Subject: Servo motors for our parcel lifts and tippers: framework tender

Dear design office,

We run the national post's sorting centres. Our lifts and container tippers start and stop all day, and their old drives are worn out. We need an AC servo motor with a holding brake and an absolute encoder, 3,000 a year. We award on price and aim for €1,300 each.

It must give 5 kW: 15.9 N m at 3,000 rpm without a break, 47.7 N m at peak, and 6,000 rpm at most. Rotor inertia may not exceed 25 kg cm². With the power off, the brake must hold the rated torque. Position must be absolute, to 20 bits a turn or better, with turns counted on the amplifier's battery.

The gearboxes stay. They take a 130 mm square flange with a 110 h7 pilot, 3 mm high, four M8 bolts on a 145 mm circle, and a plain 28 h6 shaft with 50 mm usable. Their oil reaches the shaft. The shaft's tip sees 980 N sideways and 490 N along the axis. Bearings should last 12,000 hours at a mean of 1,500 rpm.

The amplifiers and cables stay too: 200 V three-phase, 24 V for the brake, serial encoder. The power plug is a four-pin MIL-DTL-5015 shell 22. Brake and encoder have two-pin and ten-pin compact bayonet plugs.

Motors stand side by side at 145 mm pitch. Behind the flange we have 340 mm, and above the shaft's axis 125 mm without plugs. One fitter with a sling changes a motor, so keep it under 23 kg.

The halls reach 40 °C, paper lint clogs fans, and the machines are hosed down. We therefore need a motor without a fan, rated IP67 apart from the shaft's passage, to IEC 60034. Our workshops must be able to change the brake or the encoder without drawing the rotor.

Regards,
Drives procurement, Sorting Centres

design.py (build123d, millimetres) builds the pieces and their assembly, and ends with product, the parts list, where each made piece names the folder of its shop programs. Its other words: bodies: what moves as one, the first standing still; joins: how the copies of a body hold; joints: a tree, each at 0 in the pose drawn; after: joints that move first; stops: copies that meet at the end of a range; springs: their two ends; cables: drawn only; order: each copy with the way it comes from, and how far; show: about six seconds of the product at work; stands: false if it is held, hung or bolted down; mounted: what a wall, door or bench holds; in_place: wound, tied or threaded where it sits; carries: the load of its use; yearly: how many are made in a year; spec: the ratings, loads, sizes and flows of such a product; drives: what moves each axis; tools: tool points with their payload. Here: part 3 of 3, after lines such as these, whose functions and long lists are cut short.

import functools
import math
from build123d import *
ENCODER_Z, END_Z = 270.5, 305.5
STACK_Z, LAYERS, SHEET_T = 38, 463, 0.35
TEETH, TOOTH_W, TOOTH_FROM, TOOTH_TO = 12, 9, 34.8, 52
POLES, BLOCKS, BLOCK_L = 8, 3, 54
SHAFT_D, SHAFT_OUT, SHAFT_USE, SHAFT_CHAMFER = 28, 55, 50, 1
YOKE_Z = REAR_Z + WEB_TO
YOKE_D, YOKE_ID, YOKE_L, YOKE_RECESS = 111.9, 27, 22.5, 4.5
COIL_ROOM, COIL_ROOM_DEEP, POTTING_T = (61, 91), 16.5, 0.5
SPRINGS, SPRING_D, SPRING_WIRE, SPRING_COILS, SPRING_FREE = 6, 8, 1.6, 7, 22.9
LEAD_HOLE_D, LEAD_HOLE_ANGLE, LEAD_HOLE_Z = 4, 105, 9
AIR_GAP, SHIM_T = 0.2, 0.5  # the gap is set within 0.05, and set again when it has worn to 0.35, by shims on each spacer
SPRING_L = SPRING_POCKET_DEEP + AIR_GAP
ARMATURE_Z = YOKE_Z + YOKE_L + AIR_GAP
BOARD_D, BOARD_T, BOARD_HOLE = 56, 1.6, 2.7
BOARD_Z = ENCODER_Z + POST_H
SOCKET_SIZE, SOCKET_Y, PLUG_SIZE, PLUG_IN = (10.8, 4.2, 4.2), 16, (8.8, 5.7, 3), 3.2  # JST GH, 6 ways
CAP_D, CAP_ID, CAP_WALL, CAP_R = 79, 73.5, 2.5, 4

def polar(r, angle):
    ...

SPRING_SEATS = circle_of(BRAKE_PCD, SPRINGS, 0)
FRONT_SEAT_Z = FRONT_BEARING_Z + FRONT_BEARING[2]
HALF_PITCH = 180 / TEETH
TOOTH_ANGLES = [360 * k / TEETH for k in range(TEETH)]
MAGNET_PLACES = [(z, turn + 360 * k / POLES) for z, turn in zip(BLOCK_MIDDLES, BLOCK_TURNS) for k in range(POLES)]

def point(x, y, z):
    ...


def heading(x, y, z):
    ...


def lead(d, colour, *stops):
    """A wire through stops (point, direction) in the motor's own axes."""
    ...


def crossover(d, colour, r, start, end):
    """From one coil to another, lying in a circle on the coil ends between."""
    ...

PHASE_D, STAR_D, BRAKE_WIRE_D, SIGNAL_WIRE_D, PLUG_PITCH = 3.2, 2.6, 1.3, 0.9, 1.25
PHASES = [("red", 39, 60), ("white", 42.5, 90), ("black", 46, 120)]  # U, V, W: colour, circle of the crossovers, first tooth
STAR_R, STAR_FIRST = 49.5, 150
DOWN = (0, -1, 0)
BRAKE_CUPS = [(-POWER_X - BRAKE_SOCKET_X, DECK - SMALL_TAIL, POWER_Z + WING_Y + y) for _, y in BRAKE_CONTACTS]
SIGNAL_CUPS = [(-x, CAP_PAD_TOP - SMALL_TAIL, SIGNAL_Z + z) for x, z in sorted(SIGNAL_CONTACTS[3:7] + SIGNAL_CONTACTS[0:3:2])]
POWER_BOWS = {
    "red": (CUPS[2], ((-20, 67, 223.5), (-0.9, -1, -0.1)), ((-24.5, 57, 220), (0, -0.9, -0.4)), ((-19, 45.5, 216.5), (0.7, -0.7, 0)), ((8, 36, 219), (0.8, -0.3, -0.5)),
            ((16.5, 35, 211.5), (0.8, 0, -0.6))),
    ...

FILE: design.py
BRAKE_BOWS = [
    [((-43, 80, 229.7), (0.8, -0.6, 0)), ((-33, 76.5, 229.5), (0.7, -0.2, 0)), ((-21.5, 71.5, 221), (0.9, -0.4, -0.2)), ((-2.5, 70, 218.5), (0.6, -0.4, 0.7)),
     ((-5.5, 63.5, 230.5), (-0.8, -0.1, 0.5))],
    [((-43, 80, 224.8), (0.8, -0.6, 0)), ((-33, 76.5, 225), (0.7, -0.2, 0)), ((-22, 67.5, 214.5), (0.8, -0.6, -0.1)), ((-12, 66, 216), (0.7, -0.1, 0.7)),
     ((-11.5, 63, 225), (-0.4, -0.4, 0.8))],
]
# The encoder's leads fold once behind the board, 85 mm in all, so that the cover comes off before the plug is drawn.
FOLD_R, FOLD_FROM, FOLD_TURNS = 3.1, 27, (2, 22)
FOLD_Z, PLUG_Z = END_Z - CAP_WALL - 1, BOARD_Z + BOARD_T + 1.9


def brake_lead(cup, bow, side):
    inward = (*polar(-1, LEAD_HOLE_ANGLE), 0)
    hole = [((*polar(r, LEAD_HOLE_ANGLE), YOKE_Z + LEAD_HOLE_Z + side * 0.8), inward) for r in (YOKE_D / 2, COIL_ROOM[1] / 2 - POTTING_T)]
    return lead(BRAKE_WIRE_D, "yellow", (cup, DOWN), *bow, *hole)


def hairpin(x, y, z, sense):
    """Half a turn about a line along x, toward the board; sense is 1 at the foot of a fold and -1 at its head."""
    steps = [polar(FOLD_R, 90 + sense * angle) for angle in range(0, 181, 45)]
    return [((x, y + dy, z + dz), (0, -sense * dz, sense * dy)) for dy, dz in steps]


def signal_lead(cup, colour, way):
    x, (foot, head) = PLUG_PITCH * (2.5 - way), FOLD_TURNS
    return lead(SIGNAL_WIRE_D, colour, (cup, DOWN), ((x, FOLD_FROM, FOLD_Z), DOWN), *hairpin(x, foot, FOLD_Z - FOLD_R, 1), *hairpin(x, head, PLUG_Z + FOLD_R, -1),
                ((x, SOCKET_Y - PLUG_IN + PLUG_SIZE[1], PLUG_Z), DOWN))


# Rails; the amplifier in its cabinet is the source of the first and third, and holds the fuses, the overload trip and the stop circuit.
#   Power: three-phase, 200 V class, 27 A rated and 81 A peak. Power receptacle (46 A contacts) A, B, C: 4 mm2 class F leads to the first coil of
#     U, V and W; the crossovers join the starts of a phase's four coils, and a ring of 2.5 mm2 joins all twelve ends in star. Pin D: the earth lead to
#     its lug on the rear bracket. Joint faces, feet and screw seats are masked from the paint, and every joint closes metal on metal under spring washers
#     or a spigot, so that frame, covers, box and receptacles are bonded to that bracket.
#   Brake: 24 V DC, 1.1 A cold, from a supply of its own through the amplifier's interlock relay and the emergency stop, with a varistor there.
#     Brake receptacle 1, 2: two leads to the brake coil. With no current the springs hold the shaft.
#   Encoder: 5 V, 0.15 A, and 3.6 V from the amplifier's battery. Encoder receptacle P5, LG, BAT, MR, MRR, SHD: six leads to the board's keyed plug.
#     Above its limit the board's temperature switch turns off the line driver, and the amplifier stops the drive for want of an answer.
cables = [
    *[lead(PHASE_D, colour, (cup, DOWN), *bow) for colour, (cup, *bow) in POWER_BOWS.items()],
    *[crossover(PHASE_D, colour, r, first - 90 * (k + 1), first - 90 * k) for colour, r, first in PHASES for k in range(3)],
    *[crossover(STAR_D, "grey", STAR_R, STAR_FIRST + angle, STAR_FIRST + angle + 2 * HALF_PITCH) for angle in TOOTH_ANGLES[:-1]],
    *[brake_lead(*stops) for stops in zip(BRAKE_CUPS, BRAKE_BOWS, (1, -1))],
    *[signal_lead(cup, colour, way) for way, (cup, colour) in enumerate(zip(SIGNAL_CUPS, ("red", "black", "orange", "blue", "purple", "green")))],
]


# ---- Product
def copies(name, count, first=1):
    return [f"{name}-{k}" for k in range(first, first + count)]


def put(names, way, travel):
    return {"put": [names] if isinstance(names, str) else names, "from": way, "travel": travel}


def made(name, material, finish):
    return {name: {"folder": name.lower().replace(" ", "_"), "material": material, "finish": finish}}


def bought(name, kind, material, finish, grams, **more):
    return {name: {"bought": kind, "material": material, "finish": finish, "grams": grams, **more}}


FRONT, BACK, ABOVE = [0, -1, 0], [0, 1, 0], [0, 0, 1]
PAINT, DIE_CAST, CHILL_CAST = "#48484a paint", "aluminium A380", "aluminium A356"
STACK, MAGNETS, LINERS = copies("Lamination", LAYERS), copies("Magnet", BLOCKS * POLES), copies("Slot liner", 2 * TEETH)
# Screws that have no spring washer carry a thread-locking patch
SCREWS = {"Front screw": "ISO4762 M5x25", "Rear screw": "ISO4762 M5x40", "Cover screw": "ISO4762 M5x30", "Brake screw": "ISO4762 M5x30", "Holder screw": "ISO4762 M4x12",
          "Encoder cover screw": "ISO4762 M4x10", "Plate screw": "ISO7380 M4x20", "Earth screw": "ISO7380 M5x8", "Base screw": "ISO4762 M3x10", "Box screw": "ISO4762 M3x12",
          "Power screw": "ISO4762 M3x10", "Receptacle screw": "ISO4762 M2.5x8", "Board screw": "ISO4762 M2.5x6"}

product = {
    "name": "AC servo motor, 5 kW, 130 mm flange, with brake and absolute encoder",
    "yearly": 3000,
    "pieces": {
        **made("Frame", "aluminium 6063-T6", PAINT),
        **made("Front bracket", CHILL_CAST, "#999895 aluminium"),
        **made("Seal holder", DIE_CAST, "#737676 aluminium"),
        **made("Rear bracket", CHILL_CAST, PAINT),
        **made("Brake cover", CHILL_CAST, PAINT),
        **made("Connector box", DIE_CAST, PAINT),
        **made("Encoder base", DIE_CAST, "aluminium"),
        **made("Encoder cover", DIE_CAST, PAINT),
        **made("Lamination", "electrical steel M270-35A", "steel"),
        **made("Stator pin", "stainless steel 303", "stainless steel"),
        **made("Slot liner", "PET", "white plastic"),  # class F laminate of polyester film between aramid papers
        **made("Bobbin", "PPS-GF40", "#e6dabb plastic"),
        **made("Shaft", "steel C45", "steel"),
        **made("Rotor core", "sintered steel", "steel"),
        **made("Balance ring", "stainless steel 303", "stainless steel"),
        **made("Brake yoke", "mild steel S235", "zinc steel"),
        **made("Brake spring", "spring steel", "spring steel"),
        **made("Brake spacer", "stainless steel 303", "stainless steel"),
        **made("Armature", "mild steel S235", "steel"),
        **made("Brake plate", "mild steel S235", "steel"),
        **made("Brake disc", "stainless steel 304", "stainless steel"),
        **made("Brake lining", "bakelite", "#5a4632 plastic"),  # a resin-bonded friction compound
        **made("Brake hub", "steel C45", "blackened steel"),
        **made("Coupling", "PPS-GF40", "#3b3228 plastic"),  # its bearing grade, with PTFE
        **made("Encoder spindle", "stainless steel 303", "stainless steel"),
        **made("Disc hub", "aluminium 6061-T6", "aluminium"),
        **made("Encoder board", "FR4", "green"),
        **made("Box gasket", "rubber NBR", "black rubber"),
        **made("Cover gasket", "rubber NBR", "black rubber"),
        **bought("Coil", "enamelled copper wire 1.5 mm, class F, 12.8 m", "copper", "copper", 206),
        **bought("Magnet", "neodymium segment magnet N48SH 53.7 x 19.6 x 5", "neodymium", "nickel", 33),
        **bought("Magnet wrap", "aramid banding tape 0.3 mm, resin-bonded", "aramid", "#d8cf94 plastic", 4.3),
        **bought("Brake coil", "self-bonding enamelled copper wire 0.45 mm, 207 m: 24 V 23 W", "copper", "copper", 300),
        **bought("Brake potting", "epoxy potting resin", "epoxy resin", "black plastic", 11),
        **bought("Oil seal", "rotary shaft seal 30 x 45 x 7, type A, FKM", "rubber FKM", "black rubber", 14),
        **bought("V-ring", "V-ring seal V-25A, FKM", "rubber FKM", "black rubber", 3),
        **bought("Yoke seal", "flat sealing ring 111.5 x 120.5 x 1.2, FKM", "rubber FKM", "black rubber", 3.6),
        **bought("Front bearing inner", "ball bearing 6206-2RS 30 x 62 x 16", "bearing steel 100Cr6", "steel", 62),
        **bought("Front bearing outer", "ball bearing 6206-2RS 30 x 62 x 16", "bearing steel 100Cr6", "steel", 138),
        "Rear bearing inner": {"bought": "BEARING 6205"},
        "Rear bearing outer": {"bought": "BEARING 6205"},
        "Encoder bearing inner": {"bought": "BEARING 688"},
        "Encoder bearing outer": {"bought": "BEARING 688"},
        **bought("Wave washer", "wave spring washer for bearing 6205, 51.6 x 43.5 x 0.6, 100 N", "spring steel", "bright steel", 2.85, flexible=True),
        **bought("Bearing circlip", "shaft circlip DIN 471 30 x 1.5, groove 28.6 x 1.6", "spring steel", "blackened spring steel", 3.2, flexible=True),
        **bought("Hub circlip", "shaft circlip DIN 471 20 x 1.2, groove 19 x 1.3", "spring steel", "blackened spring steel", 1.3, flexible=True),
        **bought("Hub key", "parallel key DIN6885 A 6 x 6 x 14, steel C45", "steel C45", "bright steel", 3.6),
        **bought("Core key", "parallel key DIN6885 A 5 x 5 x 50, steel C45", "steel C45", "bright steel", 9.6),
        **bought("Code disc", "reflective glass code disc 26 x 11.6 x 1, 256 periods and an absolute track, for the iC-PZ2656", "glass", "chrome", 1.1),
        **bought("Turn magnet", "neodymium disc magnet N35SH 6 x 2, magnetised across its diameter", "neodymium", "nickel", 0.42),
        **bought("Board socket", "JST GH socket SM06B-GHS, 6 ways, 1 A", "PA6", "#eee8d5 plastic", 0.3),
        **bought("Board plug", "JST GH plug GHR-06V, 6 ways, 1 A", "PA6", "white plastic", 0.2),
        **bought("Temperature switch", "temperature switch SOT-23-6, limit set by a resistor, open-drain output", "epoxy resin", "black plastic", 0.02),
        **bought("Power receptacle", "circular receptacle 97-4102A 22-22P, plated shell, 4 rear-release crimp pins, 500 V 46 A", "aluminium", "#3a3d33 aluminium", 55),
        **bought("Brake receptacle", "circular receptacle CMV1-R2P, 2 crimp pins, 250 V 10 A", "zinc", "nickel", 16),
        **bought("Encoder receptacle", "circular receptacle CMV1-R10P, 10 crimp pins, 200 V 3 A", "zinc", "nickel", 17),
        **bought("Earth lug", "bare ring terminal 6 mm2, M5", "copper, tinned", "tin", 2.2),
        **bought("Earth washer", "spring lock washer M5, DIN 127 B, 5.1 x 9.2 x 1.2", "zinc steel", "zinc steel", 0.36),
        **bought("Lock washer M5", "spring lock washer M5, DIN 7980, square section, 5.1 x 8.8 x 1.6", "zinc steel", "zinc steel", 0.42),
        **bought("Lock washer M3", "spring lock washer M3, DIN 7980, square section, 3.1 x 5.6 x 1", "zinc steel", "zinc steel", 0.1),
        **bought("Lock washer M2.5", "spring lock washer M2.5, DIN 127 B, 2.7 x 5.1 x 0.6", "zinc steel", "zinc steel", 0.06),
        **bought("Brake shim", "shim ring 4 x 8 x 0.5, steel, DIN 988", "steel", "bright steel", 0.15),
        "O-ring": {"bought": "ORING 118x1.5"},
        "Holder O-ring": {"bought": "ORING 65x1.5"},
        "Bearing O-ring": {"bought": "ORING 52x1.5"},
        "Power O-ring": {"bought": "ORING 33x1.5"},
        "Small O-ring": {"bought": "ORING 14x1.5"},
        "Dowel": {"bought": "ISO2338 4x12"},
        "Encoder dowel": {"bought": "ISO2338 3x8"},
        **{name: {"bought": size, "finish": "zinc steel"} for name, size in SCREWS.items()},
    },
    "bodies": {
        "stator": ["Frame-1"],
        "rotor": ["Shaft-1", *copies("Rotor core", BLOCKS), *copies("Core key", BLOCKS), *MAGNETS, *copies("Magnet wrap", BLOCKS), *copies("Balance ring", 2),
                  "Front bearing inner-1", "Rear bearing inner-1", "Bearing circlip-1", "V-ring-1", "Brake hub-1", "Hub key-1", "Hub circlip-1", "Brake disc-1", *copies("Brake lining", 2),
                  "Coupling-1", "Encoder spindle-1", *copies("Encoder bearing inner", 2), "Disc hub-1", "Code disc-1", "Turn magnet-1"],
        "armature": ["Armature-1"],
    },
    "joins": [
        *[[a, b, "glue"] for a, b in zip(STACK, STACK[1:])],  # the sheets' bonding varnish is baked under a press
        *[[sheet, "Frame-1", "press"] for sheet in STACK],
        *[[f"Bobbin-{k + 1}", STACK[-(k // TEETH)], "glue"] for k in range(2 * TEETH)],  # impregnating varnish
        *[[f"Coil-{k % TEETH + 1}", f"Bobbin-{k + 1}", "glue"] for k in range(2 * TEETH)],
        *[[liner, STACK[0], "glue"] for liner in LINERS],
        *[[name, "Shaft-1", "press"] for name in (*copies("Rotor core", BLOCKS), *copies("Balance ring", 2), "Front bearing inner-1", "Rear bearing inner-1")],
        *[[name, f"Rotor core-{k // POLES + 1}", "glue"] for k, name in enumerate(MAGNETS)],
        *[[f"Magnet wrap-{k // POLES + 1}", name, "glue"] for k, name in enumerate(MAGNETS)],
        ["Oil seal-1", "Seal holder-1", "press"],
        ["V-ring-1", "Shaft-1", "press"],
        ["Front bearing outer-1", "Front bracket-1", "press"],
        *[[name, "Frame-1", "press"] for name in copies("Dowel", 2)], ["Dowel-3", "Rear bracket-1", "press"], ["Encoder dowel-1", "Brake cover-1", "press"],
        *[[name, "Encoder base-1", "press"] for name in copies("Encoder dowel", 2, 2)],
        *[[name, "Frame-1", "glue"] for name in copies("Stator pin", 2)],  # a retaining compound that bears 230 C
        ["Brake coil-1", "Brake potting-1", "glue"], ["Brake potting-1", "Brake yoke-1", "glue"],
        *[[name, "Brake disc-1", "glue"] for name in copies("Brake lining", 2)],
        *[[name, "Encoder base-1", "glue"] for name in copies("Encoder bearing outer", 2)],
        *[[name, "Encoder spindle-1", "glue"] for name in (*copies("Encoder bearing inner", 2), "Disc hub-1")],
        ["Code disc-1", "Disc hub-1", "glue"], ["Turn magnet-1", "Encoder spindle-1", "glue"],
        ["Board socket-1", "Encoder board-1", "solder"],
        ["Temperature switch-1", "Encoder board-1", "solder"],
        ["Board plug-1", "Board socket-1", "press"],
    ],
    "joints": [
        {"name": "shaft", "type": "hinge", "on": "stator", "moves": "rotor", "at": point(0, 0, FRONT_SEAT_Z), "axis": FRONT, "after": {"brake": AIR_GAP}},
        {"name": "brake", "type": "slide", "on": "stator", "moves": "armature", "at": point(0, 0, ARMATURE_Z), "axis": FRONT, "range": [0, AIR_GAP]},
    ],
    "stops": [{"joint": "brake", "at": AIR_GAP, "between": ["Armature-1", "Brake yoke-1"]}, {"joint": "brake", "at": 0, "between": ["Armature-1", "Brake lining-1"]}],
    "springs": [{"copy": f"Brake spring-{k + 1}", "from": ["stator", point(*p, ARMATURE_Z - SPRING_L)], "to": ["armature", point(*p, ARMATURE_Z)]} for k, p in enumerate(SPRING_SEATS)],
    # The brake coil draws the armature off its springs; that is a switch of two states and no drive
    "drives": [{"joint": "shaft", "by": ["Coil-1", "Magnet-1"], "rated": 15.9, "peak": 47.7, "speed": 36000, "brake": True}],
    "tools": [{"on": "Shaft-1", "at": point(0, 0, -SHAFT_OUT), "payload_kg": 100}],
    "cables": cables,
    "order": [
        # The bonded stack is opened out straight at its hinges, lined, and wound tooth by tooth. Then the liners' flaps are folded, the chain is rolled up round
        # a mandrel, and the coils are joined and varnished. It is drawn shut throughout
        {"group": "stator", "steps": [
            {"put": STACK[:1]}, *[put(sheet, BACK, 2) for sheet in STACK[1:]],
            put(LINERS[:TEETH], BACK, 168), put(LINERS[TEETH:], BACK, 168), put(copies("Bobbin", TEETH), FRONT, 10), put(copies("Bobbin", TEETH, TEETH + 1), BACK, 10),
            {"put": copies("Coil", TEETH), "in_place": "wound"}]},
        {"group": "rotor", "steps": [
            {"put": ["Shaft-1"]}, put("Balance ring-1", BACK, 235), put(copies("Core key", BLOCKS), ABOVE, 8), *[put(core, BACK, 230) for core in copies("Rotor core", BLOCKS)],
            *[put(name, heading(*polar(1, turn), 0), 10) for name, (_, turn) in zip(MAGNETS, MAGNET_PLACES)], put("Balance ring-2", BACK, 70),
            *[{"put": [name], "in_place": "wound"} for name in copies("Magnet wrap", BLOCKS)], put(["Rear bearing inner-1", "Rear bearing outer-1"], BACK, 62)]},
        {"group": "holder", "steps": [{"put": ["Seal holder-1"]}, put("Oil seal-1", FRONT, 10), put("Holder O-ring-1", BACK, 5)]},
        {"group": "front", "steps": [
            {"put": ["Front bracket-1"]}, put("O-ring-1", BACK, 10), put(["Front bearing inner-1", "Front bearing outer-1"], FRONT, 30), put("@rotor", BACK, 85),
            put("Bearing circlip-1", FRONT, 65), put("@holder", FRONT, 65), put(copies("Holder screw", 4), FRONT, 20)]},
        {"group": "rear", "steps": [
            {"put": ["Rear bracket-1"]}, put("Dowel-3", BACK, 10), put("O-ring-2", FRONT, 12), put("Wave washer-1", FRONT, 25), put("Bearing O-ring-1", FRONT, 15),
            put("Earth lug-1", FRONT, 22), put("Earth washer-1", FRONT, 20), put("Earth screw-1", FRONT, 27)]},
        {"group": "disc", "steps": [{"put": ["Brake disc-1"]}, put("Brake lining-1", FRONT, 5), put("Brake lining-2", BACK, 5)]},
        {"group": "yoke", "steps": [{"put": ["Brake yoke-1"]}, put("Brake coil-1", BACK, 18), {"put": ["Brake potting-1"], "in_place": "poured"}]},
        {"group": "cover", "steps": [{"put": ["Brake cover-1"]}, put("Encoder dowel-1", BACK, 8), put("O-ring-3", FRONT, 10)]},
        {"group": "board", "steps": [{"put": ["Encoder board-1"]}, put("Board socket-1", BACK, 5), put("Temperature switch-1", BACK, 5)]},
        # The finished encoder is run against a master, and stores what is left of its eccentricity; on the motor it stores its angle to the poles
        {"group": "encoder", "steps": [
            {"put": ["Encoder base-1"]}, put(copies("Encoder dowel", 2, 2), BACK, 8),
            *[put([f"Encoder bearing inner-{k}", f"Encoder bearing outer-{k}"], BACK, 20) for k in (1, 2)], put("Encoder spindle-1", FRONT, 30),
            put("Disc hub-1", BACK, 10), put("Code disc-1", BACK, 6), put("Turn magnet-1", BACK, 6), put("@board", BACK, 5), put(copies("Board screw", 3), BACK, 8)]},
        # Cover and box get their receptacles on the bench, the cover with its leads and the board's plug already on
        {"group": "cap", "steps": [
            {"put": ["Encoder cover-1"]}, put("Small O-ring-2", ABOVE, 5), put("Encoder receptacle-1", ABOVE, 10), put(copies("Lock washer M2.5", 4, 5), ABOVE, 18),
            put(copies("Receptacle screw", 4, 5), ABOVE, 25)]},

        {"group": "box", "steps": [
            {"put": ["Connector box-1"]}, put(["Power O-ring-1", "Small O-ring-1"], ABOVE, 5), put(["Power receptacle-1", "Brake receptacle-1"], ABOVE, 18),
            put([*copies("Lock washer M3", 4, 5), *copies("Lock washer M2.5", 4)], ABOVE, 22), put([*copies("Power screw", 4), *copies("Receptacle screw", 4)], ABOVE, 30)]},
        # The pins go in first, and lead the stator into the hot frame; when it has cooled, its registers are finished and its rear holes cut
        {"put": ["Frame-1"]}, put(copies("Stator pin", 2), FRONT, 185), put("@stator", BACK, 185), put("Dowel-1", FRONT, 10), put("Dowel-2", BACK, 10),
        put("@front", FRONT, 250), put(copies("Lock washer M5", 4), FRONT, 12), put(copies("Front screw", 4), FRONT, 35),
        put("@rear", BACK, 66), put(copies("Lock washer M5", 4, 5), BACK, 12), put(copies("Rear screw", 4), BACK, 50),
        # The brake is built up in place: its disc lies on the hub before the plate's screws load the springs. Sealant goes under the heads of the brake screws
        put("V-ring-1", BACK, 46), put("Hub key-1", ABOVE, 10), put("@yoke", BACK, 40), put(copies("Brake screw", 3), BACK, 45), put("Brake hub-1", BACK, 22), put("Hub circlip-1", BACK, 10),
        put(copies("Brake spring", SPRINGS), BACK, 20), put(copies("Brake spacer", 3), BACK, 12), put("Armature-1", BACK, 18), put("@disc", BACK, 12),
        put(copies("Brake shim", 3), BACK, 5), put("Brake plate-1", BACK, 8), put(copies("Plate screw", 3), BACK, 22),
        put("Yoke seal-1", BACK, 26), put("@cover", BACK, 26), put(copies("Lock washer M5", 4, 9), BACK, 5), put(copies("Cover screw", 4), BACK, 32),
        put("Coupling-1", BACK, 12), put("@encoder", BACK, 10), put(copies("Base screw", 3), BACK, 35), put("Cover gasket-1", BACK, 35), put("Board plug-1", ABOVE, 5),
        put("@cap", BACK, 35), put(copies("Encoder cover screw", 4), BACK, 45),
        put("Box gasket-1", ABOVE, 5), put("@box", ABOVE, 5), put(copies("Lock washer M3", 4), ABOVE, 40), put(copies("Box screw", 4), ABOVE, 50),
    ],
    "show": [{"move": {"brake": AIR_GAP}, "seconds": 0.5}, {"move": {"shaft": 1080}, "seconds": 2}, {"move": {"shaft": 990}, "seconds": 0.6}, {"move": {"shaft": 900}, "seconds": 0.6},
             {"move": {"shaft": 0}, "seconds": 1.8}, {"move": {"brake": 0}, "seconds": 0.5}],
    "stands": False,
    "mounted": ["Front bracket-1"],
    "carries": [{"on": ["Shaft-1"], "newtons": 980}],
    # The volts are the winding's, and the IP number holds with the plugs on and apart from the shaft's passage
    "spec": {"size": [360.5, 130, None], "grams": 20000, "volts": 200, "watts": 5000, "ip": 67, "mates": [["Front bracket-1", "PCD 145"]],
             "loads": [{"on": "Shaft-1", "newtons": 980, "way": [0, 0, -1], "at": point(0, 0, -SHAFT_OUT)}, {"on": "Shaft-1", "newtons": 490, "way": BACK, "at": point(0, 0, -SHAFT_OUT)},
                       {"joint": "shaft", "newton_metres": 47.7}]},
}
